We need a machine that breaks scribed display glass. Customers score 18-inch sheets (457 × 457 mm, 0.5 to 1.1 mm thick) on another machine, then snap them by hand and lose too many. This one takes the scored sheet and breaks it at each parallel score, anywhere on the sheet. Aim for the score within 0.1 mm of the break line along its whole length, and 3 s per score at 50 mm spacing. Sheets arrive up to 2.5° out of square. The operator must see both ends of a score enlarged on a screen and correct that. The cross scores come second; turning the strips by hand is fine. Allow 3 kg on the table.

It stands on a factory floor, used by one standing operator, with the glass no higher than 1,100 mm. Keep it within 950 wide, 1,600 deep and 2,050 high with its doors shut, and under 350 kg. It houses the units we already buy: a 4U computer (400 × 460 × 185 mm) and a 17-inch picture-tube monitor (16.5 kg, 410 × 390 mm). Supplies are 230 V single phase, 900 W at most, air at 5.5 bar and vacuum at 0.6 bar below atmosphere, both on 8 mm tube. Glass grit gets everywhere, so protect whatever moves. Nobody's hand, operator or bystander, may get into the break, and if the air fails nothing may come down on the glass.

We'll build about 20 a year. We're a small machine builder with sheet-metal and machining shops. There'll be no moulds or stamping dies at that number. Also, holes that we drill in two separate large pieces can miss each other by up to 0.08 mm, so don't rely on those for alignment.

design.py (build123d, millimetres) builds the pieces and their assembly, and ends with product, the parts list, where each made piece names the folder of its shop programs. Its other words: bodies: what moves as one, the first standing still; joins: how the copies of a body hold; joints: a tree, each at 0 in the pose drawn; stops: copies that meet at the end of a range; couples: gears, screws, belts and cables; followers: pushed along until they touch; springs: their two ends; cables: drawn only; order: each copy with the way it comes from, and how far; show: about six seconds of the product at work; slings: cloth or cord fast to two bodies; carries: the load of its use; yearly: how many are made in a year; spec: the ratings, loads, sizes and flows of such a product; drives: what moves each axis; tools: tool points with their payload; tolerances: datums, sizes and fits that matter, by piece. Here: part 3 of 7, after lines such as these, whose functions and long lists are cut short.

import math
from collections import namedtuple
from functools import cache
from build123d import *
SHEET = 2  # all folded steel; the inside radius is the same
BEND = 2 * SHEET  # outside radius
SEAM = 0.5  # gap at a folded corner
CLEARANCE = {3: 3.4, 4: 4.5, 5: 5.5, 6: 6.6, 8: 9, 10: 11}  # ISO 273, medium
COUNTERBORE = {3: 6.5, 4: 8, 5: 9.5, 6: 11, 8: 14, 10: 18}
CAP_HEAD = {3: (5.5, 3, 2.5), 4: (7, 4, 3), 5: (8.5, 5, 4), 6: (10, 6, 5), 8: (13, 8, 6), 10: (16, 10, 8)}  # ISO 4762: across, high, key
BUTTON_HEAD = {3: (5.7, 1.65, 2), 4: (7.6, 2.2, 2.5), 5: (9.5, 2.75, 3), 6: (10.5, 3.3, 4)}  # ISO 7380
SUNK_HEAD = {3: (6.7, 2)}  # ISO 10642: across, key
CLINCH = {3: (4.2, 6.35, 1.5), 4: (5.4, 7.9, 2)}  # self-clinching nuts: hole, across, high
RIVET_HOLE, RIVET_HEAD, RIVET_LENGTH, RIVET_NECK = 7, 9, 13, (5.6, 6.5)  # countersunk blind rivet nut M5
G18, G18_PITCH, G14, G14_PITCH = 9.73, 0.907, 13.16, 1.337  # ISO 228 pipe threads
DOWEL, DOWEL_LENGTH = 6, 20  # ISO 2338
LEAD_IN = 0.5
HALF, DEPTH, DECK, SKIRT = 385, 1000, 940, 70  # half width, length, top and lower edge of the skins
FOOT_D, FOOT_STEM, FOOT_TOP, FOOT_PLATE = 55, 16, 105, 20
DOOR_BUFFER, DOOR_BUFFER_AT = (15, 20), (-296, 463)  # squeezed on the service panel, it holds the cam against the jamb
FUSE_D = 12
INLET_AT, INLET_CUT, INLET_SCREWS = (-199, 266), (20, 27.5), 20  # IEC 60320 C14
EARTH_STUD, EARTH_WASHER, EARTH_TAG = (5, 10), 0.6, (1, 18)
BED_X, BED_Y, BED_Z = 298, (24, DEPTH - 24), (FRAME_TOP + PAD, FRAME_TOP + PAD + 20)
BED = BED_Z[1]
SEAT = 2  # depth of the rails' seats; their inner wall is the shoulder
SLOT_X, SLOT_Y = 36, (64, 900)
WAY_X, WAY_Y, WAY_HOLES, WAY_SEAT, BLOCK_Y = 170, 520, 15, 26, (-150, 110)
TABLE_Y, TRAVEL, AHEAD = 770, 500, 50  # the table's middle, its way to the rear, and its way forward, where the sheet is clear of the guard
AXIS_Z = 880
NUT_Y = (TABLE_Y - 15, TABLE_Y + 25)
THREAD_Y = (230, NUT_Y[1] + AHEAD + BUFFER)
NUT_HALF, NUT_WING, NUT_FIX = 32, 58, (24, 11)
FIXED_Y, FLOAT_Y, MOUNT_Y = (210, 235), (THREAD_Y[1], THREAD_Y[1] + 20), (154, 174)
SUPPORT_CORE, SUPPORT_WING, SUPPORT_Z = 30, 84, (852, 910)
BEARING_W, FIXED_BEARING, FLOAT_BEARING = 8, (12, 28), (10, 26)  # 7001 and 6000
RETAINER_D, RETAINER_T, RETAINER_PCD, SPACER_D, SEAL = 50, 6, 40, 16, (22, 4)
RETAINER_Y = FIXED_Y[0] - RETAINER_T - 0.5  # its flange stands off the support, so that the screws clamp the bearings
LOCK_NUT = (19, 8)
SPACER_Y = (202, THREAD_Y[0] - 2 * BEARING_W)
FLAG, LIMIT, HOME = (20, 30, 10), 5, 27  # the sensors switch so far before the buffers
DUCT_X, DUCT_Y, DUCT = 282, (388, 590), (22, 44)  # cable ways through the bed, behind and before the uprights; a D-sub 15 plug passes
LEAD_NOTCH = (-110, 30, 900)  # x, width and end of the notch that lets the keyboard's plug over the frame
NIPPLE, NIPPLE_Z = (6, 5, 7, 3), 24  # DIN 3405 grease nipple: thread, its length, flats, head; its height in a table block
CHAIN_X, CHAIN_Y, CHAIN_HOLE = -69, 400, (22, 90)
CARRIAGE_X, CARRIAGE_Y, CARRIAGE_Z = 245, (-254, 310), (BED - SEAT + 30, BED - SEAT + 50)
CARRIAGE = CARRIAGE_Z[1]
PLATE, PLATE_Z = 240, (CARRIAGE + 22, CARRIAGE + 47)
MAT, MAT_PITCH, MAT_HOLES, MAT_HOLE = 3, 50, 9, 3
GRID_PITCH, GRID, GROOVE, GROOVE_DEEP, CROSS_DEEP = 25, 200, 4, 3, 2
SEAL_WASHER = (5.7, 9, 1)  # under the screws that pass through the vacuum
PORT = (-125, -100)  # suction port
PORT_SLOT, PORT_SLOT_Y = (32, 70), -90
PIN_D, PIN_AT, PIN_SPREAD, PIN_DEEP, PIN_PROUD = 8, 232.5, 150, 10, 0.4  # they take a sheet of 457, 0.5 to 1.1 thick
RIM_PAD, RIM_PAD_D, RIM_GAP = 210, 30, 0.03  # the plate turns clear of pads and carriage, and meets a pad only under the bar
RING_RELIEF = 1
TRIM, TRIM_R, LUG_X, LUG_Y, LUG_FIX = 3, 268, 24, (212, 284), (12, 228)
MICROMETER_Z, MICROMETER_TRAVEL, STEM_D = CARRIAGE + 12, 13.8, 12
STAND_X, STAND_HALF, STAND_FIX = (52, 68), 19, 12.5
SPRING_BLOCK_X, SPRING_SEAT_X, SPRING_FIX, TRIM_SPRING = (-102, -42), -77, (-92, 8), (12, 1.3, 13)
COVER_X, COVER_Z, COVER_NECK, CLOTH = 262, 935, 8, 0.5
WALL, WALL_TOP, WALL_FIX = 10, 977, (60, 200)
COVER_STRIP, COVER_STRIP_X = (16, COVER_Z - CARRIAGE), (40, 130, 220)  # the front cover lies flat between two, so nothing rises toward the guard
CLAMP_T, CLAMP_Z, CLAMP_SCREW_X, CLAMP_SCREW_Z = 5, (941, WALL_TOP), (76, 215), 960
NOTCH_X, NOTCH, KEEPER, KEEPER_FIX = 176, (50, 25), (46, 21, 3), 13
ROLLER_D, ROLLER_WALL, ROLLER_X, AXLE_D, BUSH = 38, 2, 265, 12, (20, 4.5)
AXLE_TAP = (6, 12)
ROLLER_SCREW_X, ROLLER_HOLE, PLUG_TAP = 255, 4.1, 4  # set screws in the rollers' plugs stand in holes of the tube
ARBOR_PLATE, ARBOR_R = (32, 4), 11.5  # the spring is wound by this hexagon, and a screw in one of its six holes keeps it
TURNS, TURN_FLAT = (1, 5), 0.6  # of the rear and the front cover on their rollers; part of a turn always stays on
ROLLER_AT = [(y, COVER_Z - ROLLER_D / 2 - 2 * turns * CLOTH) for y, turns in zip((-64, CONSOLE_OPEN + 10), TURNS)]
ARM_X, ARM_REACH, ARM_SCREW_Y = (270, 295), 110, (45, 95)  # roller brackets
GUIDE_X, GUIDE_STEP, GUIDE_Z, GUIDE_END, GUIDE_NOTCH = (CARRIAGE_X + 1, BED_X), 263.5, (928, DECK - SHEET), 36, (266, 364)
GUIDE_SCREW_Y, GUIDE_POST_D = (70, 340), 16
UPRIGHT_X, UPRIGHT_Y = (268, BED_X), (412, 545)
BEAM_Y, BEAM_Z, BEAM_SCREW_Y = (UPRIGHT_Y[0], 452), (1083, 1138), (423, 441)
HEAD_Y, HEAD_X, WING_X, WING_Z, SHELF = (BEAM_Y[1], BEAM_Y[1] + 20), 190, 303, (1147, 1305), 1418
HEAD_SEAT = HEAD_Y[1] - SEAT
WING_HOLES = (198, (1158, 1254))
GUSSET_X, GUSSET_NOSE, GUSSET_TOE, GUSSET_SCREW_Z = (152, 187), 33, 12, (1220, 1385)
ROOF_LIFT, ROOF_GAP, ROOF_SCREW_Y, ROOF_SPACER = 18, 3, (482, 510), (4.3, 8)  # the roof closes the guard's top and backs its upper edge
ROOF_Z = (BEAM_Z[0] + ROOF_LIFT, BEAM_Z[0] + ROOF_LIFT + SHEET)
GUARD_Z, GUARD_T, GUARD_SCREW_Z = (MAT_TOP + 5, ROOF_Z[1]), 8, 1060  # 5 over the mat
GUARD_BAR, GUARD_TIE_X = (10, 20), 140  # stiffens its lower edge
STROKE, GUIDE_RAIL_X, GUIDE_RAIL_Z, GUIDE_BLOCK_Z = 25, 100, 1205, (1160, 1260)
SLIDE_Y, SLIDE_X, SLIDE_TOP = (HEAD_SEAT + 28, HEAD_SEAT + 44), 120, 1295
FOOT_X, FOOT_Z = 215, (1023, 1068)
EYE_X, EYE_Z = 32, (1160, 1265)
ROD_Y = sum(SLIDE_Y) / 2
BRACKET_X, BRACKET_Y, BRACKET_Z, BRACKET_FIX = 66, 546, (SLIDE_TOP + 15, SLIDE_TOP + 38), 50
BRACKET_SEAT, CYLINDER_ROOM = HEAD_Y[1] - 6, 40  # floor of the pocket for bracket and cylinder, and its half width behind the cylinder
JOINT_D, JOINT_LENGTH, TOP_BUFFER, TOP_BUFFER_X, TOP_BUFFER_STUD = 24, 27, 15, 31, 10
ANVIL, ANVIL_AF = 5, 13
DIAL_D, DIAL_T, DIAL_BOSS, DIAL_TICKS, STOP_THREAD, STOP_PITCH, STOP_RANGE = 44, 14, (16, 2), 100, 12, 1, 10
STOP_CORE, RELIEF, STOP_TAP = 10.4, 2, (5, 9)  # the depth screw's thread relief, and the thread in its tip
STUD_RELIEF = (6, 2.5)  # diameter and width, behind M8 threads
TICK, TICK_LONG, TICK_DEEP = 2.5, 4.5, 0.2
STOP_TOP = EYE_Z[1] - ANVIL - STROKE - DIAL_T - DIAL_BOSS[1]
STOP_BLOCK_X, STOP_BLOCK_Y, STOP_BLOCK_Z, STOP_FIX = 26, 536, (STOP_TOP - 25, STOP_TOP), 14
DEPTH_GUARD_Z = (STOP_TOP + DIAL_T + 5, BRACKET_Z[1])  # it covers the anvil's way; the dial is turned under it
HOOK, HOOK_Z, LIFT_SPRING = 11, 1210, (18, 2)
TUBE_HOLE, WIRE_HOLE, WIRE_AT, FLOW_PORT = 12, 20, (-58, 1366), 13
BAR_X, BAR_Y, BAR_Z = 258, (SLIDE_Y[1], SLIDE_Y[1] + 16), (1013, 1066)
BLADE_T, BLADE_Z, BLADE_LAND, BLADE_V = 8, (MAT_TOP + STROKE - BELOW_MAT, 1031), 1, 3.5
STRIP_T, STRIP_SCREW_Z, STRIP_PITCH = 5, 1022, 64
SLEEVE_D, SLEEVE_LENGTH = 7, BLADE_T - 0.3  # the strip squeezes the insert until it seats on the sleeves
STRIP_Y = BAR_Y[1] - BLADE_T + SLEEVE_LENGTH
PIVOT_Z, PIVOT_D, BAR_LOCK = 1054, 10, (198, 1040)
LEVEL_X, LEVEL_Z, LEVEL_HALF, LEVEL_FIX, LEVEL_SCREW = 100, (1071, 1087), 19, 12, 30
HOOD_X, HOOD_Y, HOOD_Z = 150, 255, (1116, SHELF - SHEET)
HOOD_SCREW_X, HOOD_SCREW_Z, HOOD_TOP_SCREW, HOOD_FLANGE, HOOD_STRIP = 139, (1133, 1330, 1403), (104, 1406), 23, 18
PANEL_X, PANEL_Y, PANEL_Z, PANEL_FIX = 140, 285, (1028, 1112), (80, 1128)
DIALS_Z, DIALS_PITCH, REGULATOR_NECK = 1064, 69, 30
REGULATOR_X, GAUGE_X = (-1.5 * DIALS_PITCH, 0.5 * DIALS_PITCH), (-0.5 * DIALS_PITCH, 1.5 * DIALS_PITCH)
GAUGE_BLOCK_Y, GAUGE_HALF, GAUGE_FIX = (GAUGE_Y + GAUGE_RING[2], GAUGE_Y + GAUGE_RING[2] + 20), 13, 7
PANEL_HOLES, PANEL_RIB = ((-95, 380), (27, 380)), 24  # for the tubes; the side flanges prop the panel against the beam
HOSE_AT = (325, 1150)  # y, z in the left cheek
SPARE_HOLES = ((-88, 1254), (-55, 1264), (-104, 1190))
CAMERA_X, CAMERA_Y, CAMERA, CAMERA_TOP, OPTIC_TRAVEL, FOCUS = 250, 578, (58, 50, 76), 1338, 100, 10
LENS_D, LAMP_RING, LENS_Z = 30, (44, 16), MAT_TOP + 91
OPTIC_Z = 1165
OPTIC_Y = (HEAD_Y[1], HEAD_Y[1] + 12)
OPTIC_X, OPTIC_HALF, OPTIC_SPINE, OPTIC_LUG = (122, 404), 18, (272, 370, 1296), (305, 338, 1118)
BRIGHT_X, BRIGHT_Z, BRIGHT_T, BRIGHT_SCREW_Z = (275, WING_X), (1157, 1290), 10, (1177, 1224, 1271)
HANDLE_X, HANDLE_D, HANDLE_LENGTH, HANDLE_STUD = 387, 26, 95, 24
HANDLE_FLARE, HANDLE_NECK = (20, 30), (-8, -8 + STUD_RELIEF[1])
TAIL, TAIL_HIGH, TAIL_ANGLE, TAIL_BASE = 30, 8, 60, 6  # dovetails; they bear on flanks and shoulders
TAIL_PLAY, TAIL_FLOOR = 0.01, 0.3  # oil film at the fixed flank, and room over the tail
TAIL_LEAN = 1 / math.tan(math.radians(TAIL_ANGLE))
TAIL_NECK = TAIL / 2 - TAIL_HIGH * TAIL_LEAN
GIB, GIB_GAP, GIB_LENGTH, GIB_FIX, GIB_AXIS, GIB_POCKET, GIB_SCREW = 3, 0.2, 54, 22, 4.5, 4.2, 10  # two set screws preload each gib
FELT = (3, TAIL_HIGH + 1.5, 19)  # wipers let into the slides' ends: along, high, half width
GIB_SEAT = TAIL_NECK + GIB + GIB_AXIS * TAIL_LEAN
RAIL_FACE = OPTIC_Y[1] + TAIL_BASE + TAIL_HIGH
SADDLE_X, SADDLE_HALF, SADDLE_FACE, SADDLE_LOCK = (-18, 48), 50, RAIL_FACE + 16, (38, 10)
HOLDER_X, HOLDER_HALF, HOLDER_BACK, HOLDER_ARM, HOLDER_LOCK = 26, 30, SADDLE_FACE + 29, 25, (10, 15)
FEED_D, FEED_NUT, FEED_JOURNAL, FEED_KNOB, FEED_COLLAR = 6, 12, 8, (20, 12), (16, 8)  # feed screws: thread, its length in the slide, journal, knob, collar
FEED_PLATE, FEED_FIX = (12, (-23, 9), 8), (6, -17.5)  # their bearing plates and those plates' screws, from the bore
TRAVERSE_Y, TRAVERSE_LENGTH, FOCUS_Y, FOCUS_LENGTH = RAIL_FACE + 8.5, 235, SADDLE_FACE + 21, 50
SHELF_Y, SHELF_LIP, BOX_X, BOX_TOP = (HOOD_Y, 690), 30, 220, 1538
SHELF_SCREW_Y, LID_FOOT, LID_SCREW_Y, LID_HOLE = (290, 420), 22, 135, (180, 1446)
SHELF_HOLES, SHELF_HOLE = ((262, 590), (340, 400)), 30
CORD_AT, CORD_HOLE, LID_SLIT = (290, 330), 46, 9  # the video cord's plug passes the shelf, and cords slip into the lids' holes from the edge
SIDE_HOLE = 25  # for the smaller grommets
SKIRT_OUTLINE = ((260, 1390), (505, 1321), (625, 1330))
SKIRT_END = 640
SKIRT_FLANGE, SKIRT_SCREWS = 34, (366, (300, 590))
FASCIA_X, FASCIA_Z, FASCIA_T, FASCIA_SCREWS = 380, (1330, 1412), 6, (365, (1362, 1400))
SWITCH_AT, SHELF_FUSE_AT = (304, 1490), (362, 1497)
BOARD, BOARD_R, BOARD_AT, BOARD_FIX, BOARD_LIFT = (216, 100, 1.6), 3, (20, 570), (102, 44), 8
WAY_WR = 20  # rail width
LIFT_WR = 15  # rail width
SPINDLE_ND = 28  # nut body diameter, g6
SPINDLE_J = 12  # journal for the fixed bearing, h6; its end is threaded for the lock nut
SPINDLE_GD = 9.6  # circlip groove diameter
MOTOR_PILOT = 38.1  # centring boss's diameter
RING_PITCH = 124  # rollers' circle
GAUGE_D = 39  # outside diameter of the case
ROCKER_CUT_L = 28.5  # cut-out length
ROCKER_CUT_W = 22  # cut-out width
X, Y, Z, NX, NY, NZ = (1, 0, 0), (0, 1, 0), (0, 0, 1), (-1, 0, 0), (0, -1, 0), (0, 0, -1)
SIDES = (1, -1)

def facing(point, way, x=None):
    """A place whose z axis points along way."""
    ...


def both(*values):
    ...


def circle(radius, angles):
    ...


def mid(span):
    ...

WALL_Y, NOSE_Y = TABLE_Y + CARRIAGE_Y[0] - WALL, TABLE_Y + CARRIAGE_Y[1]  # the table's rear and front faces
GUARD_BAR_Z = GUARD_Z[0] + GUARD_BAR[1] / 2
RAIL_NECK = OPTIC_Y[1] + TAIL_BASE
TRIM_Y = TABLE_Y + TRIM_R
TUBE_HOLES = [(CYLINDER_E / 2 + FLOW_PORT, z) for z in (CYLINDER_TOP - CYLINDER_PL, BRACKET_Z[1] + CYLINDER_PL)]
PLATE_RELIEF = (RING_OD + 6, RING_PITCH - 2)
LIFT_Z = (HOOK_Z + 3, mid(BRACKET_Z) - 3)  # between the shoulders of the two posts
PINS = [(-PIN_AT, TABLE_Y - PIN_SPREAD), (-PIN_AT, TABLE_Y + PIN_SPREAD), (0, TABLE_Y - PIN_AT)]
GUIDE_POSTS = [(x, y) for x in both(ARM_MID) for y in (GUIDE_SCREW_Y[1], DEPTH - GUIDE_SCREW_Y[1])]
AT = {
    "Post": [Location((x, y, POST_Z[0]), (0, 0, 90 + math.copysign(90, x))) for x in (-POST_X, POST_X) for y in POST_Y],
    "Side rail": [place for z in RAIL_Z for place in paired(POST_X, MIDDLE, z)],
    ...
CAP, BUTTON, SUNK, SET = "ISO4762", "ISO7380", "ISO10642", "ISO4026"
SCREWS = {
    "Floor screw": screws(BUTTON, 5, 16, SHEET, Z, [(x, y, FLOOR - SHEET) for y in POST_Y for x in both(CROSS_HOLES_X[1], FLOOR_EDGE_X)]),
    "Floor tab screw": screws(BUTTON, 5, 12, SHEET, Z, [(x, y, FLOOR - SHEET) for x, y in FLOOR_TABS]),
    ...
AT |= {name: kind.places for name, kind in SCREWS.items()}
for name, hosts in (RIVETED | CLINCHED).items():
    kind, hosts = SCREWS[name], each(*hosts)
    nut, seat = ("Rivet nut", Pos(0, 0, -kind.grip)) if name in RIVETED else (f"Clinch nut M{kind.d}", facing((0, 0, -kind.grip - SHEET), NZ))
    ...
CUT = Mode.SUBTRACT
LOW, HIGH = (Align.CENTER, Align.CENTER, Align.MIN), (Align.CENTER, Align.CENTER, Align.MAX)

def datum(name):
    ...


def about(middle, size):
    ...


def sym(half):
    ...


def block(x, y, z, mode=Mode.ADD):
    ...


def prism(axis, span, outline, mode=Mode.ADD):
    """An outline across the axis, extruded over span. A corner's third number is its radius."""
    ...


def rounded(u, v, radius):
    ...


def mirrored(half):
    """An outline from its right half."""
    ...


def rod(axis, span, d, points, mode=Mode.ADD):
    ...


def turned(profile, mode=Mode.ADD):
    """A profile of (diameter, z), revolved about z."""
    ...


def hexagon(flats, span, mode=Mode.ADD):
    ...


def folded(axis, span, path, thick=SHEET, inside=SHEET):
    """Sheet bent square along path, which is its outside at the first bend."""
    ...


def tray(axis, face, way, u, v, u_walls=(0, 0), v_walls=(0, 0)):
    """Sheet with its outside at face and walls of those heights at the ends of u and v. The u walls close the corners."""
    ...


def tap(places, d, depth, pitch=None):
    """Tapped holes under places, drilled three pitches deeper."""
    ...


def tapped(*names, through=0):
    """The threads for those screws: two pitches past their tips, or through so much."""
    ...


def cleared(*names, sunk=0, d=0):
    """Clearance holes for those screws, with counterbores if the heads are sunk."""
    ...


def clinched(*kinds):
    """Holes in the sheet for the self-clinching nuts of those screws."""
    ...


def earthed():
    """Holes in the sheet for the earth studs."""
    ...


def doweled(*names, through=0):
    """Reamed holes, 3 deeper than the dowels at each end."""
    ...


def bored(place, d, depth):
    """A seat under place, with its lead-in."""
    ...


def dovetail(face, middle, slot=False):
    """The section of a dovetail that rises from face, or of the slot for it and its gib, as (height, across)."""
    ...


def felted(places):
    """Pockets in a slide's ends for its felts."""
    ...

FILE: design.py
def make_terminal_board():
    with BuildPart() as board:
        prism("z", (0, BOARD[2]), rounded(sym(BOARD[0] / 2), sym(BOARD[1] / 2), BOARD_R))
        rod("z", (0, BOARD[2]), 3.2, [(x, y) for x in (0, *both(BOARD_FIX[0])) for y in both(BOARD_FIX[1])], CUT)
    return board.part


# Bed and index drive


def make_bed():
    with BuildPart() as bed, datum("Bed"):
        prism("z", BED_Z, rounded(sym(BED_X), BED_Y, 3))
        for side in SIDES:
            shoulder = WAY_X - WAY_WR / 2
            block((side * shoulder, side * (shoulder + WAY_SEAT)), BED_Y, (BED - SEAT, BED), CUT)
        prism("z", BED_Z, rounded(sym(SLOT_X), SLOT_Y, 9), CUT)
        for x, y, size in [(x, y, DUCT) for x in both(DUCT_X) for y in DUCT_Y] + [(CHAIN_X, CHAIN_Y, CHAIN_HOLE)]:
            prism("z", BED_Z, rounded(about(x, size[0]), about(y, size[1]), 9), CUT)
        prism("z", BED_Z, rounded(about(*LEAD_NOTCH[:2]), (LEAD_NOTCH[2], DEPTH), 9), CUT)
        cleared("Bed screw", sunk=12)
        cleared("Upright screw")
        tapped("Table rail screw", "Support screw", "Roller bracket screw", "Guide post screw", "Chain screw")
        tap(AT["Sensor nut"], 8, BED - BED_Z[0], pitch=1)
        doweled("Upright dowel", "Support dowel", through=30)
    return bed.part


def support(y):
    """A plate that hangs in the bed's slot by two wings."""
    prism("y", y, mirrored([(SUPPORT_CORE, SUPPORT_Z[0]), (SUPPORT_CORE, BED, 4.5), (SUPPORT_WING, BED), (SUPPORT_WING, SUPPORT_Z[1])]))
    cleared("Support screw", sunk=8)
    doweled("Support dowel", through=30)


def make_fixed_support():
    with BuildPart() as plate, datum("Fixed support"):
        support(FIXED_Y)
        bored(facing((0, FIXED_Y[0], AXIS_Z), NY), FIXED_BEARING[1], THREAD_Y[0] - FIXED_Y[0])
        rod("y", FIXED_Y, SEAL[0], [(0, AXIS_Z)], CUT)
        tapped("Retainer screw")
        tap(AT["Table buffer"][:1], 6, FIXED_Y[1] - FIXED_Y[0])
    return plate.part


def make_floating_support():
    with BuildPart() as plate, datum("Floating support"):
        support(FLOAT_Y)
        bored(facing((0, FLOAT_Y[0], AXIS_Z), NY), FLOAT_BEARING[1], FLOAT_Y[1] - FLOAT_Y[0])
        tap(AT["Table buffer"][1:], 6, FLOAT_Y[1] - FLOAT_Y[0])
    return plate.part


def make_motor_mount():  # NEMA 23
    with BuildPart() as plate, datum("Motor mount"):
        support(MOUNT_Y)
        bored(facing((0, MOUNT_Y[0], AXIS_Z), NY), MOTOR_PILOT + 0.1, MOUNT_Y[1] - MOUNT_Y[0])
        tapped("Motor screw")
    return plate.part


def make_nut_bracket():
    with BuildPart() as bracket, datum("Nut bracket"):
        low, wing = AXIS_Z - 22, BED + 4
        prism("y", NUT_Y, mirrored([(NUT_HALF, low), (NUT_HALF, wing, 6.5), (NUT_WING, wing), (NUT_WING, CARRIAGE_Z[0])]))
        bored(facing((0, NUT_Y[0], AXIS_Z), NY), SPINDLE_ND, NUT_Y[1] - NUT_Y[0])
        tapped("Nut screw", "Nut bracket screw")
    return bracket.part


def make_retainer():
    with BuildPart() as retainer:
        spigot, top = FIXED_BEARING[1] - 0.1, SPACER_Y[1] - RETAINER_Y
        turned([(SEAL[0], 0), (RETAINER_D, 0), (RETAINER_D, RETAINER_T), (spigot, RETAINER_T), (spigot, top - LEAD_IN), (spigot - 2 * LEAD_IN, top),
            (SEAL[0], top)])
        with datum("Retainer"):
            cleared("Retainer screw")
    return retainer.part


def make_bearing_spacer():  # the seal runs on it
    with BuildPart() as spacer:
        long, bore = SPACER_Y[1] - SPACER_Y[0], FIXED_BEARING[0] + 0.03
        turned([(bore, 0), (SPACER_D, 0), (SPACER_D, long - LEAD_IN), (SPACER_D - 2 * LEAD_IN, long), (bore, long)])
    return spacer.part


def make_sensor_flag():
    with BuildPart() as flag:
        Box(*FLAG, align=LOW)
        with datum("Sensor flag"):
            tapped("Flag screw", through=FLAG[2])
    return flag.part


# Table


def make_carriage():  # closed over screw and rails, so that chips stay on it
    with BuildPart() as carriage:
        z = (CARRIAGE_Z[0] - CARRIAGE, 0)
        block(sym(CARRIAGE_X), CARRIAGE_Y, z)
        prism("z", z, rounded(about(PORT[0], PORT_SLOT[0]), about(PORT_SLOT_Y, PORT_SLOT[1]), 12), CUT)
        rod("z", (-RING_RELIEF, 0), RING_PITCH + 4, [(0, 0)], CUT)  # the inner ring turns free
        with datum("Carriage"):
            cleared("Table block screw", "Nut bracket screw", "Flag screw", sunk=10)
            tapped("Outer ring screw", "Rim pad screw", "Stand screw", "End wall screw", "Chain screw", "Cover strip screw")
            tap([Pos(0, TRIM_Y, CARRIAGE)], 6, 10)
    return carriage.part


def make_end_wall():
    with BuildPart() as wall, datum("End wall"):
        block(sym(CARRIAGE_X), (WALL_Y, WALL_Y + WALL), (CARRIAGE_Z[0], WALL_TOP))
        cleared("End wall screw")
        tapped("Clamp bar screw", "Keeper screw", through=WALL)
    return wall.part


def make_rim_pad():  # faced to the ring bearing's measured height less the gap
    with BuildPart() as pad:
        high, seat = PLATE_Z[0] - CARRIAGE - RIM_GAP, SCREWS["Rim pad screw"].grip
        turned([(CLEARANCE[6], 0), (RIM_PAD_D, 0), (RIM_PAD_D, high - 1), (RIM_PAD_D - 2, high), (COUNTERBORE[6], high), (COUNTERBORE[6], seat),
            (CLEARANCE[6], seat)])
    return pad.part


def make_vacuum_plate():
    with BuildPart() as plate:
        thick = PLATE_Z[1] - PLATE_Z[0]
        prism("z", (-thick, 0), rounded(sym(PLATE), sym(PLATE), 3))
        for d, mode in zip(PLATE_RELIEF, (CUT, Mode.ADD)):  # clear of the outer ring
            rod("z", (-thick, RING_RELIEF - thick), d, [(0, 0)], mode)
        rod("z", (-thick, 0), 11.8, [PORT], CUT)
        rod("z", (-thick, 12 - thick), G14, [PORT], CUT)
        with datum("Vacuum plate"):
            rod("z", (PLATE_Z[1] - PIN_DEEP, PLATE_Z[1]), PIN_D, PINS, CUT)
            cleared("Inner ring screw", "Lug screw", sunk=10)
            with Locations(*AT["Sealing washer"]):
                Cylinder(COUNTERBORE[5] / 2, SEAL_WASHER[2], align=LOW, mode=CUT)
        for angle, deep in ((0, GROOVE_DEEP), (90, CROSS_DEEP)):  # the grid
            with BuildSketch(Plane.XY.rotated((0, 0, angle))), GridLocations(0, GRID_PITCH, 1, 2 * GRID // GRID_PITCH + 1):
                SlotCenterToCenter(2 * GRID + GROOVE, GROOVE)
            extrude(amount=-deep, mode=CUT)
    return plate.part

# The mat is rubber of 40 Shore A, bought ground to thickness. It lies loose, buttoned on the three pins, and the vacuum seals it on the
# plate's plain rim. For strips and smaller sheets it is changed for a blank one from the box, which is punched only under them.
def make_mat():
    with BuildPart() as mat:
        prism("z", (0, MAT), rounded(sym(PLATE), sym(PLATE), 3))
        with GridLocations(MAT_PITCH, MAT_PITCH, MAT_HOLES, MAT_HOLES):  # over the grooves' crossings
            Cylinder(MAT_HOLE / 2, MAT, align=LOW, mode=CUT)
        rod("z", (0, MAT), PIN_D, [(x, y - TABLE_Y) for x, y in PINS], CUT)
    return mat.part


def make_locating_pin():  # its shank is knurled; its top stays under the face of the thinnest sheet
    with BuildPart() as pin:
        d, long = PIN_D + 0.1, PIN_DEEP + MAT + PIN_PROUD
        turned([(0, 0), (d - 2 * LEAD_IN, 0), (d, LEAD_IN), (d, long), (0, long)])
    return pin.part


def make_trim_lug():
    with BuildPart() as lug:
        high = PLATE_Z[0] - CARRIAGE - RIM_GAP
        block(sym(LUG_X), [y - TRIM_R for y in LUG_Y], (0, high))
        swing = TRIM - math.degrees((CLEARANCE[6] - 6) / 2 / TRIM_R)  # the slot's ends meet the clamp screw
        with BuildSketch():
            SlotArc(CenterArc((0, -TRIM_R), TRIM_R, 90 - swing, 2 * swing, mode=Mode.PRIVATE), CLEARANCE[6])
        extrude(amount=high, dir=Z, mode=CUT)
        with datum("Trim lug"):
            tapped("Lug screw")
    return lug.part


def make_micrometer_stand():
    with BuildPart() as stand, datum("Micrometer stand"):
        block(STAND_X, about(TRIM_Y, 2 * STAND_HALF), (CARRIAGE, PLATE_Z[0]))
        rod("x", STAND_X, STEM_D, [(TRIM_Y, MICROMETER_Z)], CUT)
        cleared("Stand screw")
        tapped("Stem screw", through=6)
    return stand.part


def make_spring_block():
    with BuildPart() as seat, datum("Spring block"):
        block(SPRING_BLOCK_X, about(TRIM_Y, 30), (CARRIAGE, PLATE_Z[0]))
        rod("x", (SPRING_SEAT_X, SPRING_BLOCK_X[1]), TRIM_SPRING[2], [(TRIM_Y, MICROMETER_Z)], CUT)
        cleared("Stand screw")
    return seat.part


def coil(d, wire, long):
    with BuildPart() as spring:
        Cylinder(d / 2, long, align=LOW)
        Cylinder(d / 2 - wire, long, align=LOW, mode=CUT)
    return spring.part


def make_trim_spring():
    return coil(*TRIM_SPRING[:2], -LUG_X - SPRING_SEAT_X)


# Way covers


def roller_bracket(name, end, way, roller):
    with BuildPart() as bracket, datum(name):
        step, heel, nose = end + way * (GUIDE_END - 6), end + way * ARM_REACH, roller[0] - way * 21
        prism("x", ARM_X, [(nose, BED), (heel, BED), (heel, GUIDE_Z[0]), (step, GUIDE_Z[0], 4.5), (step, GUIDE_Z[1]), (nose, GUIDE_Z[1])])
        cleared("Roller bracket screw", sunk=15)
        cleared("Axle screw")
        rod("x", ARM_X, CLEARANCE[4], [(roller[0], roller[1] - ARBOR_R)], CUT)
        tapped("Guide end screw", "Housing screw")
    return bracket.part


def make_rear_roller_bracket():
    return roller_bracket("Rear roller bracket", 0, 1, ROLLER_AT[0])


def make_front_roller_bracket():
    return roller_bracket("Front roller bracket", DEPTH, -1, ROLLER_AT[1])


def make_roller():
    with BuildPart() as roller:
        Cylinder(ROLLER_D / 2, 2 * ROLLER_X)
        Cylinder(ROLLER_D / 2 - ROLLER_WALL, 2 * ROLLER_X, mode=CUT)
        rod("x", (0, ROLLER_D / 2), ROLLER_HOLE, [(0, z) for z in both(ROLLER_SCREW_X)], CUT)
    return roller.part


def make_roller_bush():  # knurled where it sits in the tube
    with BuildPart() as bush:
        plug, bore, long = ROLLER_D - 2 * ROLLER_WALL + 0.08, AXLE_D + 0.1, sum(BUSH)
        turned([(bore, 0), (ROLLER_D, 0), (ROLLER_D, BUSH[1]), (plug, BUSH[1]), (plug, long - 1), (plug - 2, long), (bore, long)])
        rod("x", (0, plug / 2), PLUG_TAP, [(0, ROLLER_X + BUSH[1] - ROLLER_SCREW_X)], CUT)
    return bush.part


def make_stub_axle():
    with BuildPart() as axle:
        long = sum(BUSH) + 1.5
        turned([(0, 0), (AXLE_D, 0), (AXLE_D, long - LEAD_IN), (AXLE_D - 2 * LEAD_IN, long), (0, long)])
        tap([facing((0, 0, 0), NZ)], *AXLE_TAP)
    return axle.part


def make_edge_guide():
    with BuildPart() as guide, datum("Edge guide"):
        y, (web, end) = (GUIDE_END, DEPTH - GUIDE_END), GUIDE_NOTCH
        prism("z", GUIDE_Z, [(GUIDE_X[0], y[0]), (GUIDE_X[1], y[0]), (GUIDE_X[1], end), (web, end, 9), (web, DEPTH - end, 9), (GUIDE_X[1], DEPTH - end),
            (GUIDE_X[1], y[1]), (GUIDE_X[0], y[1])])
        block((GUIDE_X[0], GUIDE_STEP), y, (COVER_Z - 0.2, GUIDE_Z[1]), CUT)  # the covers' edges slide here
        cleared("Guide end screw", sunk=6)
        with Locations(*[Pos(x, y, GUIDE_Z[1]) for x, y in GUIDE_POSTS]):
            CounterBoreHole(CLEARANCE[5] / 2, COUNTERBORE[5] / 2, GUIDE_Z[1] - GUIDE_Z[0] - SCREWS["Guide end screw"].grip, 20)
    return guide.part


def make_guide_post():
    return coil(GUIDE_POST_D, (GUIDE_POST_D - CLEARANCE[5]) / 2, GUIDE_Z[0] - BED)


def half_turn(y, z, radius, side):
    """Half a turn of cloth about (y, z), on that side."""
    with BuildPart() as turn:
        with BuildSketch(Plane.YZ), Locations((y, z)):
            Circle(radius + CLOTH)
            Circle(radius, mode=CUT)
            Rectangle(2 * radius, 4 * radius, align=(Align.MAX if side > 0 else Align.MIN, Align.CENTER), mode=CUT)
        extrude(amount=COVER_X, both=True)
    add(turn.part)


def wound(end, side, roller, turns):
    """The free run from the table's end to the roller on that side, and the turns on it."""
    (y, z), shift = roller, side * TURN_FLAT
    block(sym(COVER_X), (end + side * COVER_NECK, y + shift), (COVER_Z, COVER_Z + CLOTH))
    for k in range(2 * turns):
        radius, odd = ROLLER_D / 2 + k * CLOTH, k % 2
        half_turn(y + odd * shift, z + odd * CLOTH, radius, side * (2 * odd - 1))
        block(sym(COVER_X), (y, y + shift), (z + radius + CLOTH, z + radius + 2 * CLOTH) if odd else (z - radius - CLOTH, z - radius))


def make_rear_cover():
    with BuildPart() as cover, datum("Rear cover"):
        folded("x", sym(CARRIAGE_X), [(WALL_Y - 2 * COVER_NECK, COVER_Z), (WALL_Y, COVER_Z), (WALL_Y, WALL_TOP)], CLOTH)
        wound(WALL_Y, -1, ROLLER_AT[0], TURNS[0])
        cleared("Clamp bar screw", "Keeper screw")
    return cover.part


def make_front_cover():
    with BuildPart() as cover, datum("Front cover"):
        block(sym(CARRIAGE_X), (NOSE_Y - COVER_STRIP[0], NOSE_Y + COVER_NECK), (COVER_Z, COVER_Z + CLOTH))
        wound(NOSE_Y, 1, ROLLER_AT[1], TURNS[1])
        cleared("Cover strip screw")
    return cover.part


def make_cover_strip():
    with BuildPart() as strip:
        prism("z", (0, COVER_STRIP[1]), rounded(sym(CARRIAGE_X), sym(COVER_STRIP[0] / 2), 2))
        rod("z", (0, COVER_STRIP[1]), CLEARANCE[4], [(x, 0) for x in both(*COVER_STRIP_X)], CUT)
    return strip.part


def make_clamp_bar():
    with BuildPart() as bar, datum("Clamp bar"):
        y = (WALL_Y - CLOTH - CLAMP_T, WALL_Y - CLOTH)
        prism("y", y, rounded(sym(CARRIAGE_X), CLAMP_Z, 1))
        for x in both(NOTCH_X):
            prism("y", y, rounded(about(x, NOTCH[0]), about(WALL_TOP, 2 * NOTCH[1]), 2), CUT)
        cleared("Clamp bar screw")
    return bar.part


def make_cover_keeper():  # holds the tail while the clamp bar is off
    with BuildPart() as keeper:
        prism("z", (0, KEEPER[2]), rounded(sym(KEEPER[0] / 2), sym(KEEPER[1] / 2), 2))
        rod("z", (0, KEEPER[2]), CLEARANCE[4], [(x, 0) for x in both(KEEPER_FIX)], CUT)
    return keeper.part


# Bridge


def make_upright():
    with BuildPart() as upright, datum("Upright"):
        block(UPRIGHT_X, UPRIGHT_Y, (BED, BEAM_Z[0]))
        tapped("Upright screw", "Beam screw", "Guard screw", "Guard bar screw", "Guard switch screw", "Roof screw")
        doweled("Upright dowel")
    return upright.part


def make_beam():
    with BuildPart() as beam, datum("Beam"):
        block(sym(BED_X), BEAM_Y, BEAM_Z)
        cleared("Beam screw", sunk=10)
        tapped("Head plate screw", "Gauge panel screw", "Tie screw")
        doweled("Head dowel")
    return beam.part


def make_head_plate():
    with BuildPart() as plate, datum("Head plate"):
        prism("y", HEAD_Y, mirrored([(HEAD_X, BEAM_Z[0]), (HEAD_X, WING_Z[0], 9), (WING_X, WING_Z[0]), (WING_X, WING_Z[1]), (HEAD_X, WING_Z[1], 9),
            (HEAD_X, SHELF)]))
        shoulder, seats = GUIDE_RAIL_X - LIFT_WR / 2, (HEAD_SEAT, HEAD_Y[1])
        for side in SIDES:  # seats of the rails
            block((side * shoulder, side * (shoulder + 20)), seats, (BEAM_Z[0], SHELF), CUT)
        block(sym(shoulder), seats, (STOP_BLOCK_Z[0], STOP_BLOCK_Z[1] + 0.3), CUT)  # ledges that take the stroke's force
        pocket = (BRACKET_SEAT, HEAD_Y[1])
        prism("y", pocket, rounded(sym(BRACKET_X + 10), (BRACKET_Z[0] - 0.3, BRACKET_Z[1]), 9), CUT)
        block(sym(CYLINDER_ROOM), pocket, (BRACKET_Z[1], SHELF), CUT)
        rod("y", HEAD_Y, TUBE_HOLE, TUBE_HOLES, CUT)
        rod("y", HEAD_Y, WIRE_HOLE, [WIRE_AT], CUT)
        rod("y", HEAD_Y, CLEARANCE[5], [(x, z) for x in both(WING_HOLES[0]) for z in WING_HOLES[1]], CUT)
        cleared("Head plate screw", "Gusset screw", sunk=10)
        cleared("Cylinder bracket screw", "Stop block screw", "Strip screw")
        tapped("Head rail screw", "Stroke valve screw")
        doweled("Head dowel", through=30)
    return plate.part


def make_gusset():
    with BuildPart() as gusset, datum("Gusset"):
        step, toe = BEAM_Z[1] + 9, BEAM_Z[0] + 2
        prism("x", GUSSET_X, [(HOOD_Y, SHELF), (HEAD_Y[0], SHELF), (HEAD_Y[0], step), (BEAM_Y[0], step, 8.5), (BEAM_Y[0], toe), (BEAM_Y[0] - GUSSET_TOE, toe),
            (HOOD_Y, SHELF - GUSSET_NOSE)])
        tapped("Gusset screw", "Shelf screw")
        tapped("Cheek screw", through=GUSSET_X[1] - GUSSET_X[0])
    return gusset.part


def make_guard():
    with BuildPart() as guard, datum("Guard"):
        prism("y", (UPRIGHT_Y[1], UPRIGHT_Y[1] + GUARD_T), rounded(sym(BED_X), GUARD_Z, 5))
        cleared("Guard screw", "Guard bar screw", d=6.6)
        tapped("Magnet screw", "Guard tie screw", through=GUARD_T)
    return guard.part


def make_guard_bar():
    with BuildPart() as bar, datum("Guard bar"):
        block(sym(BED_X), (UPRIGHT_Y[1] + GUARD_T, UPRIGHT_Y[1] + GUARD_T + GUARD_BAR[0]), about(GUARD_BAR_Z, GUARD_BAR[1]))
        cleared("Guard bar screw", "Guard tie screw")
    return bar.part


def make_guard_roof():
    with BuildPart() as roof, datum("Guard roof"):
        slide, plate, beam = (y + ROOF_GAP for y in (SLIDE_Y[1], HEAD_Y[1], BEAM_Y[1]))
        prism("z", ROOF_Z, mirrored([(SLIDE_X + ROOF_GAP, slide, 2), (SLIDE_X + ROOF_GAP, plate, 2), (HEAD_X + ROOF_GAP, plate, 2), (HEAD_X + ROOF_GAP, beam, 2),
            (BED_X, beam, 3), (BED_X, UPRIGHT_Y[1] - SEAM, 3)]))
        rod("z", ROOF_Z, CLEARANCE[4], [(x, mid(BAR_Y)) for x in both(LEVEL_X)], CUT)  # for the level screws' key
        cleared("Roof screw")
    return roof.part


def make_depth_guard():
    with BuildPart() as guard, datum("Depth guard"):
        prism("y", (BRACKET_Y, BRACKET_Y + GUARD_T), rounded(sym(BRACKET_X), DEPTH_GUARD_Z, 5))
        cleared("Depth guard screw")
    return guard.part


# Head


def make_slide():
    with BuildPart() as slide, datum("Slide"):
        prism("y", SLIDE_Y, mirrored([(FOOT_X, FOOT_Z[0]), (FOOT_X, FOOT_Z[1]), (SLIDE_X, FOOT_Z[1], 9), (SLIDE_X, SLIDE_TOP)]))
        prism("y", SLIDE_Y, rounded(sym(EYE_X), EYE_Z, 9), CUT)
        cleared("Head block screw", sunk=7)
        cleared("Bar lock screw", d=7.5)
        thick = SLIDE_Y[1] - SLIDE_Y[0]
        tapped("Level block screw", through=thick)
        tap(AT["Spring post"][:2], 5, thick)
        tap(AT["Bar pivot"], 8, thick)
        tap(AT["Floating joint"], 8, SLIDE_TOP - EYE_Z[1])
        tap(AT["Head buffer"], 4, TOP_BUFFER_STUD + 2)
    return slide.part


def make_cylinder_bracket():
    with BuildPart() as bracket, datum("Cylinder bracket"):
        block(sym(BRACKET_X), (BRACKET_SEAT, BRACKET_Y), BRACKET_Z)
        rod("z", BRACKET_Z, JOINT_D + 2, [(0, ROD_Y)], CUT)
        cleared("Cylinder screw", sunk=11)
        tapped("Cylinder bracket screw", "Depth guard screw")
        tap(AT["Spring post"][2:], 5, 12)
    return bracket.part


def make_anvil():
    with BuildPart() as anvil:
        hexagon(ANVIL_AF, (0, ANVIL))
        core, neck = STUD_RELIEF[0], ANVIL + STUD_RELIEF[1]
        turned([(0, ANVIL), (core, ANVIL), (core, neck), (8, neck), (8, ANVIL + 13), (core, ANVIL + 14), (0, ANVIL + 14)])
    return anvil.part


def tick(long):
    """An engraved line along -x, from the origin."""
    with BuildPart() as line:
        prism("x", (-long, 0), [(0, -TICK_DEEP), (TICK_DEEP, 0), (-TICK_DEEP, 0)])
    return line.part


def make_stop_block():
    with BuildPart() as stop, datum("Stop block"):
        block(sym(STOP_BLOCK_X), (HEAD_SEAT, STOP_BLOCK_Y), STOP_BLOCK_Z)
        tap(AT["Depth screw"], STOP_THREAD, STOP_BLOCK_Z[1] - STOP_BLOCK_Z[0], STOP_PITCH)
        rod("y", (ROD_Y, STOP_BLOCK_Y), 6, [(0, mid(STOP_BLOCK_Z))], CUT)
        tapped("Stop block screw")
        with Locations(Location((0, STOP_BLOCK_Y, STOP_TOP), (0, 0, 90))):  # the dial's index
            add(tick(STOP_BLOCK_Y - ROD_Y - DIAL_D / 2), mode=CUT)
    return stop.part


def make_depth_screw():  # one tick is 0.01
    with BuildPart() as screw:
        tip, core, top = STOP_BLOCK_Z[0] - STOP_RANGE - STOP_TOP, STOP_CORE, DIAL_T + DIAL_BOSS[1]
        turned([(0, tip), (core, tip), (STOP_THREAD, tip + 0.8), (STOP_THREAD, -RELIEF), (core, -RELIEF), (core, 0), (DIAL_D, 0), (DIAL_D, DIAL_T),
            (DIAL_BOSS[0], DIAL_T), (DIAL_BOSS[0], top), (0, top)])
        tap([facing((0, 0, tip), NZ)], *STOP_TAP)
        for long, count in ((TICK, DIAL_TICKS), (TICK_LONG, DIAL_TICKS // 10)):
            with Locations((0, 0, DIAL_T)), PolarLocations(DIAL_D / 2, count):
                add(tick(long), mode=CUT)
    return screw.part


def make_lift_spring():
    return coil(*LIFT_SPRING, LIFT_Z[1] - LIFT_Z[0])


def make_bar_holder():
    with BuildPart() as holder, datum("Bar holder"):
        block(sym(BAR_X), BAR_Y, BAR_Z)
        block(sym(BAR_X), (BAR_Y[1] - BLADE_T, BAR_Y[1]), (BAR_Z[0], BLADE_Z[1]), CUT)
        rod("y", BAR_Y, PIVOT_D, [(0, PIVOT_Z)], CUT)
        tapped("Bar lock screw", "Insert screw", through=BAR_Y[1] - BAR_Y[0])
    return holder.part


INSERT_SECTION = [(BLADE_LAND / 2, 0), (BLADE_T / 2, BLADE_V), (BLADE_T / 2, BLADE_Z[1] - BLADE_Z[0]), (-BLADE_T / 2, BLADE_Z[1] - BLADE_Z[0]),
    (-BLADE_T / 2, BLADE_V), (-BLADE_LAND / 2, 0)]


def make_bar_insert():  # polyurethane of 90 Shore A; its land is cut parallel to its back, which is pushed up to the holder's shoulder
    with BuildPart() as insert:
        prism("x", sym(BAR_X), INSERT_SECTION)
        with datum("Bar insert"):
            cleared("Insert screw", d=SLEEVE_D + 0.5)
    return insert.part


def make_insert_sleeve():
    return coil(SLEEVE_D, (SLEEVE_D - CLEARANCE[4]) / 2, SLEEVE_LENGTH)


def make_insert_strip():
    with BuildPart() as strip, datum("Insert strip"):
        prism("y", (STRIP_Y, STRIP_Y + STRIP_T), rounded(sym(BAR_X), (BAR_Z[0], BLADE_Z[1] - 1), 1))
        cleared("Insert screw")
    return strip.part


def make_level_block():
    with BuildPart() as lug, datum("Level block"):
        block(about(LEVEL_X, 2 * LEVEL_HALF), BAR_Y, LEVEL_Z)
        cleared("Level block screw")
        tapped("Level screw", through=LEVEL_Z[1] - LEVEL_Z[0])
    return lug.part


# Head housing


def cheek(name, side):
    with BuildPart() as wall, datum(name):
        x, y = side * GUSSET_X[0], HOOD_Y + SHEET
        folded("z", HOOD_Z, [(x, BEAM_Y[0] - SHEET - 1), (x, y), (x - side * HOOD_FLANGE, y)])
        block((x - side * 2 * BEND, side * (HOOD_TOP_SCREW[0] - 10)), (y, y + SHEET), about(HOOD_TOP_SCREW[1], 20))
        if side < 0:
            rod("x", (x, x + SHEET), SIDE_HOLE, [HOSE_AT], CUT)
        cleared("Cheek screw")
        clinched("Head cover screw", "Head strip screw")
    return wall.part


def make_right_cheek():
    return cheek("Right cheek", 1)


def make_left_cheek():
    return cheek("Left cheek", -1)


def make_head_cover():
    with BuildPart() as cover, datum("Head cover"):
        prism("y", (HOOD_Y, HOOD_Y + SHEET), rounded(sym(HOOD_X), HOOD_Z, 2))
        rod("y", (HOOD_Y, HOOD_Y + SHEET), CLEARANCE[4], SPARE_HOLES, CUT)
        cleared("Head cover screw", "Head strip screw")
    return cover.part


def make_head_cover_strip():
    with BuildPart() as strip, datum("Head cover strip"):
        prism("y", (HOOD_Y - SHEET, HOOD_Y), rounded((HOOD_X - HOOD_STRIP, HOOD_X), HOOD_Z, 2))
        cleared("Head strip screw")
    return strip.part


def make_gauge_panel():
    with BuildPart() as panel, datum("Gauge panel"):
        face, top, end = (PANEL_Y, PANEL_Y + SHEET), (PANEL_Z[1] - SHEET, PANEL_Z[1]), BEAM_Y[0] - 2 * BEND
        tray("z", top[1], -1, sym(PANEL_X), (PANEL_Y, end), (PANEL_RIB, PANEL_RIB), (top[1] - PANEL_Z[0], 0))
        folded("x", sym(PANEL_X - 2 * BEND), [(end, top[0]), (BEAM_Y[0], top[0]), (BEAM_Y[0], BEAM_Z[1])])
        for side in SIDES:  # the flanges' heels
            block((side * PANEL_X, side * (PANEL_X - SHEET)), (end, BEAM_Y[0]), (top[1] - PANEL_RIB, top[1] - 2 * BEND))
        rod("y", face, GAUGE_D + 1, [(x, DIALS_Z) for x in GAUGE_X], CUT)
        rod("y", face, REGULATOR_NECK + 0.5, [(x, DIALS_Z) for x in REGULATOR_X], CUT)
        rod("z", top, SIDE_HOLE, PANEL_HOLES, CUT)
        cleared("Gauge panel screw", "Gauge block screw")
    return panel.part


def make_gauge_block():  # G1/8 right through; gauge and fitting each seal on its face
    with BuildPart() as port, datum("Gauge block"):
        block(about(GAUGE_X[0], 2 * GAUGE_HALF), GAUGE_BLOCK_Y, (DIALS_Z - GAUGE_HALF, PANEL_Z[1] - SHEET))
        rod("y", GAUGE_BLOCK_Y, G18, [(GAUGE_X[0], DIALS_Z)], CUT)
        tapped("Gauge block screw")
    return port.part


# Optics


def make_optics_bracket():
    with BuildPart() as bracket, datum("Optics bracket"):
        (inner, outer), (low, high) = OPTIC_X, about(OPTIC_Z, 2 * OPTIC_HALF)
        (left, right, top), (heel, toe, bottom) = OPTIC_SPINE, OPTIC_LUG
        prism("y", OPTIC_Y, [(inner, low), (heel, low, 6.5), (heel, bottom), (toe, bottom), (toe, low, 6.5), (outer, low), (outer, high), (right, high, 6.5),
            (right, top), (left, top), (left, high, 6.5), (inner, high)])
        rod("y", OPTIC_Y, CLEARANCE[8], [(HANDLE_X, OPTIC_Z)], CUT)
        tapped("Strip screw", "Optics rail screw", through=OPTIC_Y[1] - OPTIC_Y[0])
        cleared("Light source screw")
    return bracket.part


def make_bracket_strip():
    with BuildPart() as strip, datum("Bracket strip"):
        block(BRIGHT_X, (HEAD_Y[0] - BRIGHT_T, HEAD_Y[0]), BRIGHT_Z)
        cleared("Strip screw")
    return strip.part


def make_optics_rail():
    with BuildPart() as rail, datum("Optics rail"):
        block(OPTIC_X, (OPTIC_Y[1], RAIL_NECK), about(OPTIC_Z, 2 * OPTIC_HALF))
        prism("x", OPTIC_X, dovetail(RAIL_NECK, OPTIC_Z))
        tapped("Feed plate screw")
        cleared("Optics rail screw", sunk=7)
        tapped("Saddle stop", through=RAIL_FACE - OPTIC_Y[1])
        rod("y", (OPTIC_Y[1], RAIL_FACE), 8, [(HANDLE_X, OPTIC_Z)], CUT)
    return rail.part


def make_rail_handle():
    with BuildPart() as handle:
        core = STUD_RELIEF[0]
        turned([(0, -HANDLE_STUD), (core, -HANDLE_STUD), (8, 1 - HANDLE_STUD), (8, HANDLE_NECK[0]), (core, HANDLE_NECK[0]), (core, HANDLE_NECK[1]),
            (8, HANDLE_NECK[1]), (8, 0), (HANDLE_D - 6, 0), (HANDLE_D - 6, HANDLE_FLARE[0]), (HANDLE_D, HANDLE_FLARE[1]), (HANDLE_D, HANDLE_LENGTH - 3),
            (HANDLE_D - 6, HANDLE_LENGTH), (0, HANDLE_LENGTH)])
    return handle.part


def make_saddle():  # the left one lies upside down, so both ends take the focus screw's plate
    with BuildPart() as saddle, datum("Saddle"):
        x, z = [CAMERA_X + k for k in SADDLE_X], about(OPTIC_Z, 2 * SADDLE_HALF)
        block(x, (RAIL_NECK, SADDLE_FACE), z)
        prism("x", x, dovetail(RAIL_NECK, OPTIC_Z, slot=True), CUT)
        felted(AT["Slide felt"][:2])
        prism("z", z, [(across, high) for high, across in dovetail(SADDLE_FACE, CAMERA_X)])
        rod("y", (RAIL_FACE, SADDLE_FACE), 5, [(CAMERA_X + SADDLE_LOCK[0], OPTIC_Z + SADDLE_LOCK[1])], CUT)
        for d, end in ((FEED_D, x[1]), (CLEARANCE[FEED_D], x[1] - FEED_NUT)):
            rod("x", (x[0], end), d, [(TRAVERSE_Y, OPTIC_Z)], CUT)
        for d, end in ((4, OPTIC_Z), (CLEARANCE[4], OPTIC_Z - GIB_SEAT - GIB_SCREW)):
            rod("z", (z[0], end), d, [(mid(x) + k, RAIL_NECK + GIB_AXIS) for k in both(GIB_FIX)], CUT)
        tap([facing((CAMERA_X + k, FOCUS_Y + FEED_FIX[1], end), way) for end, way in zip(z, (NZ, Z)) for k in both(FEED_FIX[0])], 4, 10)
        tapped("Focus stop")
    return saddle.part


GIB_SECTION = [(high, -TAIL_NECK - high * TAIL_LEAN - back) for high, back in ((TAIL_FLOOR, 0), (TAIL_FLOOR, GIB), (TAIL_HIGH, GIB), (TAIL_HIGH, 0))]


def make_gib():  # the set screws stand in its pockets
    with BuildPart() as gib:
        prism("x", sym(GIB_LENGTH / 2), GIB_SECTION)
        rod("z", (-GIB_SEAT - GIB, -GIB_SEAT), GIB_POCKET, [(x, GIB_AXIS) for x in both(GIB_FIX)], CUT)
    return gib.part


def make_slide_felt():  # wipes the dovetail's flanks, face and shoulders
    with BuildPart() as felt:
        long, high, half = FELT
        block(sym(long / 2), (0, high), sym(half))
        prism("x", sym(long / 2), dovetail(0, 0), CUT)
    return felt.part


def make_feed_plate():
    with BuildPart() as plate:
        half, y, thick = FEED_PLATE
        block(sym(half), y, (0, thick))
        rod("z", (0, thick), FEED_JOURNAL, [(0, 0)], CUT)
        rod("z", (0, thick), CLEARANCE[4], [(x, FEED_FIX[1]) for x in both(FEED_FIX[0])], CUT)
    return plate.part


def make_lens_holder():
    with BuildPart() as holder, datum("Lens holder"):
        (low, high), back, nose = about(OPTIC_Z, 2 * HOLDER_HALF), SADDLE_FACE, CAMERA_Y + LENS_D / 2 + 8
        prism("x", about(CAMERA_X, 2 * HOLDER_X), [(back, low), (nose, low), (nose, low + HOLDER_ARM), (HOLDER_BACK, low + HOLDER_ARM, 8.5),
            (HOLDER_BACK, high), (back, high)])
        prism("z", (low, high), [(across, rise) for rise, across in dovetail(SADDLE_FACE, CAMERA_X, slot=True)], CUT)
        felted(AT["Slide felt"][4:6])
        bored(facing((CAMERA_X, CAMERA_Y, low), NZ), LENS_D, HOLDER_ARM)
        rod("y", (SADDLE_FACE, HOLDER_BACK), 5, [(CAMERA_X + HOLDER_LOCK[0], OPTIC_Z + HOLDER_LOCK[1])], CUT)
        for d, end in ((FEED_D, high), (CLEARANCE[FEED_D], high - FEED_NUT)):
            rod("z", (low, end), d, [(CAMERA_X, FOCUS_Y)], CUT)
        rod("x", (CAMERA_X - HOLDER_X, CAMERA_X), 4, [(SADDLE_FACE + GIB_AXIS, OPTIC_Z + k) for k in both(GIB_FIX)], CUT)
        tapped("Lens screw", through=10)
    return holder.part


# Shelf


def make_shelf():
    with BuildPart() as shelf, datum("Shelf"):
        walls, rear = (BOX_TOP - SHELF,) * 2, (SHELF_Y[0], SHELF_Y[0] + SHEET)
        tray("z", SHELF, 1, sym(HALF), SHELF_Y, walls, walls)
        block(sym(BOX_X), SHELF_Y, (SHELF + SHELF_LIP, BOX_TOP), CUT)
        block(about(SWITCH_AT[0], ROCKER_CUT_W), rear, about(SWITCH_AT[1], ROCKER_CUT_L), CUT)
        rod("y", rear, 12.3, [SHELF_FUSE_AT], CUT)
        rod("z", (SHELF, SHELF + SHEET), SHELF_HOLE, [(side * x, y) for x, y in SHELF_HOLES for side in SIDES], CUT)
        rod("z", (SHELF, SHELF + SHEET), CORD_HOLE, [(x, CORD_AT[1]) for x in both(CORD_AT[0])], CUT)
        cleared("Shelf screw", "Supply screw")
        clinched("Lid screw", "Skirt screw")
        earthed()
    return shelf.part


def make_box_lid():
    with BuildPart() as lid, datum("Box lid"):
        top, foot, y = BOX_TOP + SHEET, SHELF + 2 * SHEET, (SHELF_Y[0] + BEND + 0.5, SHELF_Y[1] - BEND - 0.5)
        folded("y", y, [(HALF, top), (BOX_X, top), (BOX_X, foot), (BOX_X - LID_FOOT, foot)])
        block((BOX_X + BEND, HALF), SHELF_Y, (BOX_TOP, top))
        rod("x", (BOX_X, BOX_X + SHEET), SIDE_HOLE, [(mid(SHELF_Y) + k, LID_HOLE[1]) for k in both(LID_HOLE[0])], CUT)
        for k, edge in zip(both(LID_HOLE[0]), y[::-1]):
            block((BOX_X, BOX_X + SHEET), (mid(SHELF_Y) + k, edge), about(LID_HOLE[1], LID_SLIT), CUT)
        cleared("Lid screw")
    return lid.part


def skirt(name, side):
    with BuildPart() as cheek, datum(name):
        (start, rise), (_, low), (_, tail) = SKIRT_OUTLINE
        tray("x", side * HALF, -side, (start, SKIRT_END), (low, SHELF), (0, SKIRT_FLANGE), (0, SKIRT_FLANGE))
        prism("x", (side * HALF, side * (HALF - SKIRT_FLANGE)), [*SKIRT_OUTLINE, (SKIRT_END, tail), (SKIRT_END, low - 1), (start, low - 1)], CUT)
        cleared("Skirt screw", "Fascia screw")
    return cheek.part


def make_right_skirt():
    return skirt("Right skirt", 1)


def make_left_skirt():
    return skirt("Left skirt", -1)


def make_fascia():
    with BuildPart() as fascia, datum("Fascia"):
        prism("y", (SKIRT_END - SHEET - FASCIA_T, SKIRT_END - SHEET), rounded(sym(FASCIA_X), FASCIA_Z, 2))
        tapped("Fascia screw", through=FASCIA_T)
    return fascia.part


# Standard parts and bought units, by their outsides


@cache
def standard_screw(standard, d, length):
    with BuildPart() as screw:
        if standard == SET:
            turned([(0, -length), (0.76 * d, -length), (d, 0.12 * d - length), (d, 0), (0, 0)])
            hexagon(d / 2, (-length / 2.5, 0), CUT)
        elif standard == SUNK:
            across, key = SUNK_HEAD[d]
            turned([(0, -length), (d - 0.6, -length), (d, 0.3 - length), (d, (d - across) / 2), (across, 0), (0, 0)])
            hexagon(key, (-key / 2, 0), CUT)
        else:
            across, high, key = (CAP_HEAD if standard == CAP else BUTTON_HEAD)[d]
            turned([(0, -length), (d - 1, -length), (d, 0.5 - length), (d, 0), (across, 0), (across, high), (0, high)])
            fillet(screw.edges().group_by(Axis.Z)[-1], high * (0.1 if standard == CAP else 0.8))
            hexagon(key, (0.45 * high, high), CUT)
    return screw.part


def make_screw(name):
    return standard_screw(*SCREWS[name][:3])


def lathe_part(*profile):
    with BuildPart() as part:
        turned(profile)
    return part.part


def make_nut(d, flats, high, start=0):
    with BuildPart() as nut:
        hexagon(flats, (start, start + high))
        rod("z", (start, start + high), d, [(0, 0)], CUT)
    return nut.part


def make_clinch_nut(d):
    hole, across, high = CLINCH[d]
    return lathe_part((d, -0.9), (hole, -0.9), (hole, 0), (across, 0), (across, high), (d, high))


def make_rivet_nut():
    neck, deep = RIVET_NECK
    return lathe_part((5, -RIVET_LENGTH), (RIVET_HOLE, -RIVET_LENGTH), (RIVET_HOLE, (RIVET_HOLE - RIVET_HEAD) / 2), (RIVET_HEAD, 0), (neck, 0), (neck, -deep),
        (5, -deep))


def make_earth_stud():  # its head is pressed flush into the sheet
    d, long = EARTH_STUD
    return lathe_part((0, 0), (d, 0), (d, long - 0.6), (d - 1.2, long), (0, long))

def make_bearing_nut():
    with BuildPart() as nut:
        prism("z", (0, LOCK_NUT[1]), rounded(sym(LOCK_NUT[0] / 2), sym(LOCK_NUT[0] / 2), 3))
        rod("z", (0, LOCK_NUT[1]), SPINDLE_J, [(0, 0)], CUT)
        rod("x", (LOCK_NUT[0] / 2 - 1.5, LOCK_NUT[0]), 2, [(0, LOCK_NUT[1] / 2)], CUT)  # its set screw's socket
    return nut.part


def make_ring(bore, outside, high):
    return coil(outside, (outside - bore) / 2, high)


def make_dowel():
    return lathe_part((0, 0), (DOWEL - 1.2, 0), (DOWEL, 0.6), (DOWEL, DOWEL_LENGTH - 0.6), (DOWEL - 1.2, DOWEL_LENGTH), (0, DOWEL_LENGTH))


def make_bearing_ring(sizes, outer):
    split, w = mid(sizes) - 2, BEARING_W
    track = lambda gap: [(split + gap, 0), (split + gap, 2), (split + 3 + gap, w / 2), (split + gap, w - 2), (split + gap, w)]
    return lathe_part(*track(0.06 * outer), (sizes[outer], w), (sizes[outer], 0))


def make_circlip():  # DIN 471
    with BuildPart() as clip:
        rod("z", (0, 1), 12.6, [(0, -0.4)])
        prism("z", (0, 1), rounded(sym(3.4), (3, 8), 1.2))
        rod("z", (0, 1), SPINDLE_GD, [(0, 0)], CUT)
        rod("z", (0, 1), 1.5, [(x, 6.4) for x in both(2)], CUT)
        block(sym(0.5), (0, 8), (0, 1), CUT)
    return clip.part


def make_levelling_foot():
    with BuildPart() as foot:
        turned([(0, 0), (FOOT_D, 0), (FOOT_D, 7), (FOOT_D - 8, 11), (26, 14), (FOOT_STEM, 14), (FOOT_STEM, FOOT_TOP), (0, FOOT_TOP)])
        hexagon(19, (14, 22))
    return foot.part


def make_thumb_screw(d, length, head, disc, high):
    with BuildPart() as screw:
        turned([(0, -length), (d - 1, -length), (d, 0.5 - length), (d, 0), (2 * d, 0), (2 * d, high), (0, high)])
        rod("z", (high - disc, high), head, [(0, 0)])
        rod("z", (high - disc, high), 1, circle(head / 2, range(0, 360, 12)), CUT)
    return screw.part


def make_shoulder_screw(d, length, thread, tip, head, high):
    with BuildPart() as screw:
        turned([(0, -tip), (thread, -tip), (thread, 0), (d, 0), (d, length), (head, length), (head, length + high), (0, length + high)])
        hexagon(d / 2, (length + high / 2, length + high), CUT)
    return screw.part


def make_buffer(d, stud, long):
    return lathe_part((0, -long), (stud, -long), (stud, 0), (d, 0), (d, d - 2), (d - 4, d), (0, d))


def make_fitting(thread, tube, flats, high):
    with BuildPart() as fitting:
        turned([(0, -6), (thread, -6), (thread, 0), (flats - 1, 0), (flats - 1, high - 2.5), (tube + 3, high - 2.5), (tube + 3, high), (0, high)])
        hexagon(flats, (0, 5))
        rod("z", (2, high), tube, [(0, 0)], CUT)
        rod("z", (-6, 2), tube - 1.5, [(0, 0)], CUT)
    return fitting.part


def make_flow_control():
    with BuildPart() as valve:
        turned([(0, -6), (G18, -6), (G18, 0), (13, 0), (13, 22), (5, 22), (5, 27), (9, 27), (9, 32), (0, 32)])
        rod("x", (0, 22), 12, [(0, FLOW_PORT)])
        rod("x", (8, 22), 6, [(0, FLOW_PORT)], CUT)
    return valve.part


def make_union():
    with BuildPart() as union:
        turned([(0, -22), (G14, -22), (G14, 0), (14, 0), (14, 17), (11, 17), (11, 21), (0, 21)])
        hexagon(19, (0, 7))
        rod("z", (-22, 21), 8, [(0, 0)], CUT)
    return union.part


def make_fuse_holder():
    with BuildPart() as holder:
        turned([(0, -32), (10, -32), (10, -10), (FUSE_D, -10), (FUSE_D, 0), (15, 0), (15, 3), (12, 3), (12, 9), (0, 9)])
        block(sym(6), sym(0.6), (7.5, 9), CUT)
    return holder.part


def make_mains_inlet():
    with BuildPart() as inlet:
        prism("z", (0, 3), rounded(sym(12), sym(25), 6))
        prism("z", (-20, 0), rounded(sym(INLET_CUT[0] / 2 - 0.2), sym(INLET_CUT[1] / 2 - 0.2), 2))
        block(sym(8), sym(12), (-14, 3), CUT)
        rod("z", (0, 3), CLEARANCE[3], [(0, y) for y in both(INLET_SCREWS)], CUT)
    return inlet.part


def make_mains_plug():
    with BuildPart() as plug:
        block(sym(8), sym(12), (-14, 4))
        prism("z", (4, 30), rounded(sym(10), sym(15), 4))
        turned([(0, 30), (16, 30), (10, 55), (0, 55)])
    return plug.part


def make_earth_tag():
    with BuildPart() as tag:
        thick, long = EARTH_TAG
        turned([(5.3, 0), (10, 0), (10, thick), (5.3, thick)])
        block((4, 10), sym(2), (0, thick))
        rod("x", (8, long), 4, [(0, 2)])
    return tag.part


def make_grommet(hole):
    bore, rim = hole - 6, hole + 5
    return lathe_part((bore, -3), (hole - 2, -3), (rim - 2, -1), (rim - 2, 0), (hole, 0), (hole, SHEET), (rim, SHEET), (rim - 2, SHEET + 3), (bore, SHEET + 3))


def make_door_buffer():
    d, long = DOOR_BUFFER
    return lathe_part((4, 0), (d, 0), (d, long - 2), (d - 4, long), (0, long), (0, 6), (4, 6))


def make_grease_nipple():
    d, long, flats, high = NIPPLE
    with BuildPart() as nipple:
        hexagon(flats, (0, high))
        rod("z", (-long, 0), d, [(0, 0)])
        turned([(0, 1), (2, 1), (d - 0.5, high), (0, high)], CUT)  # the funnel for the gun's point
    return nipple.part
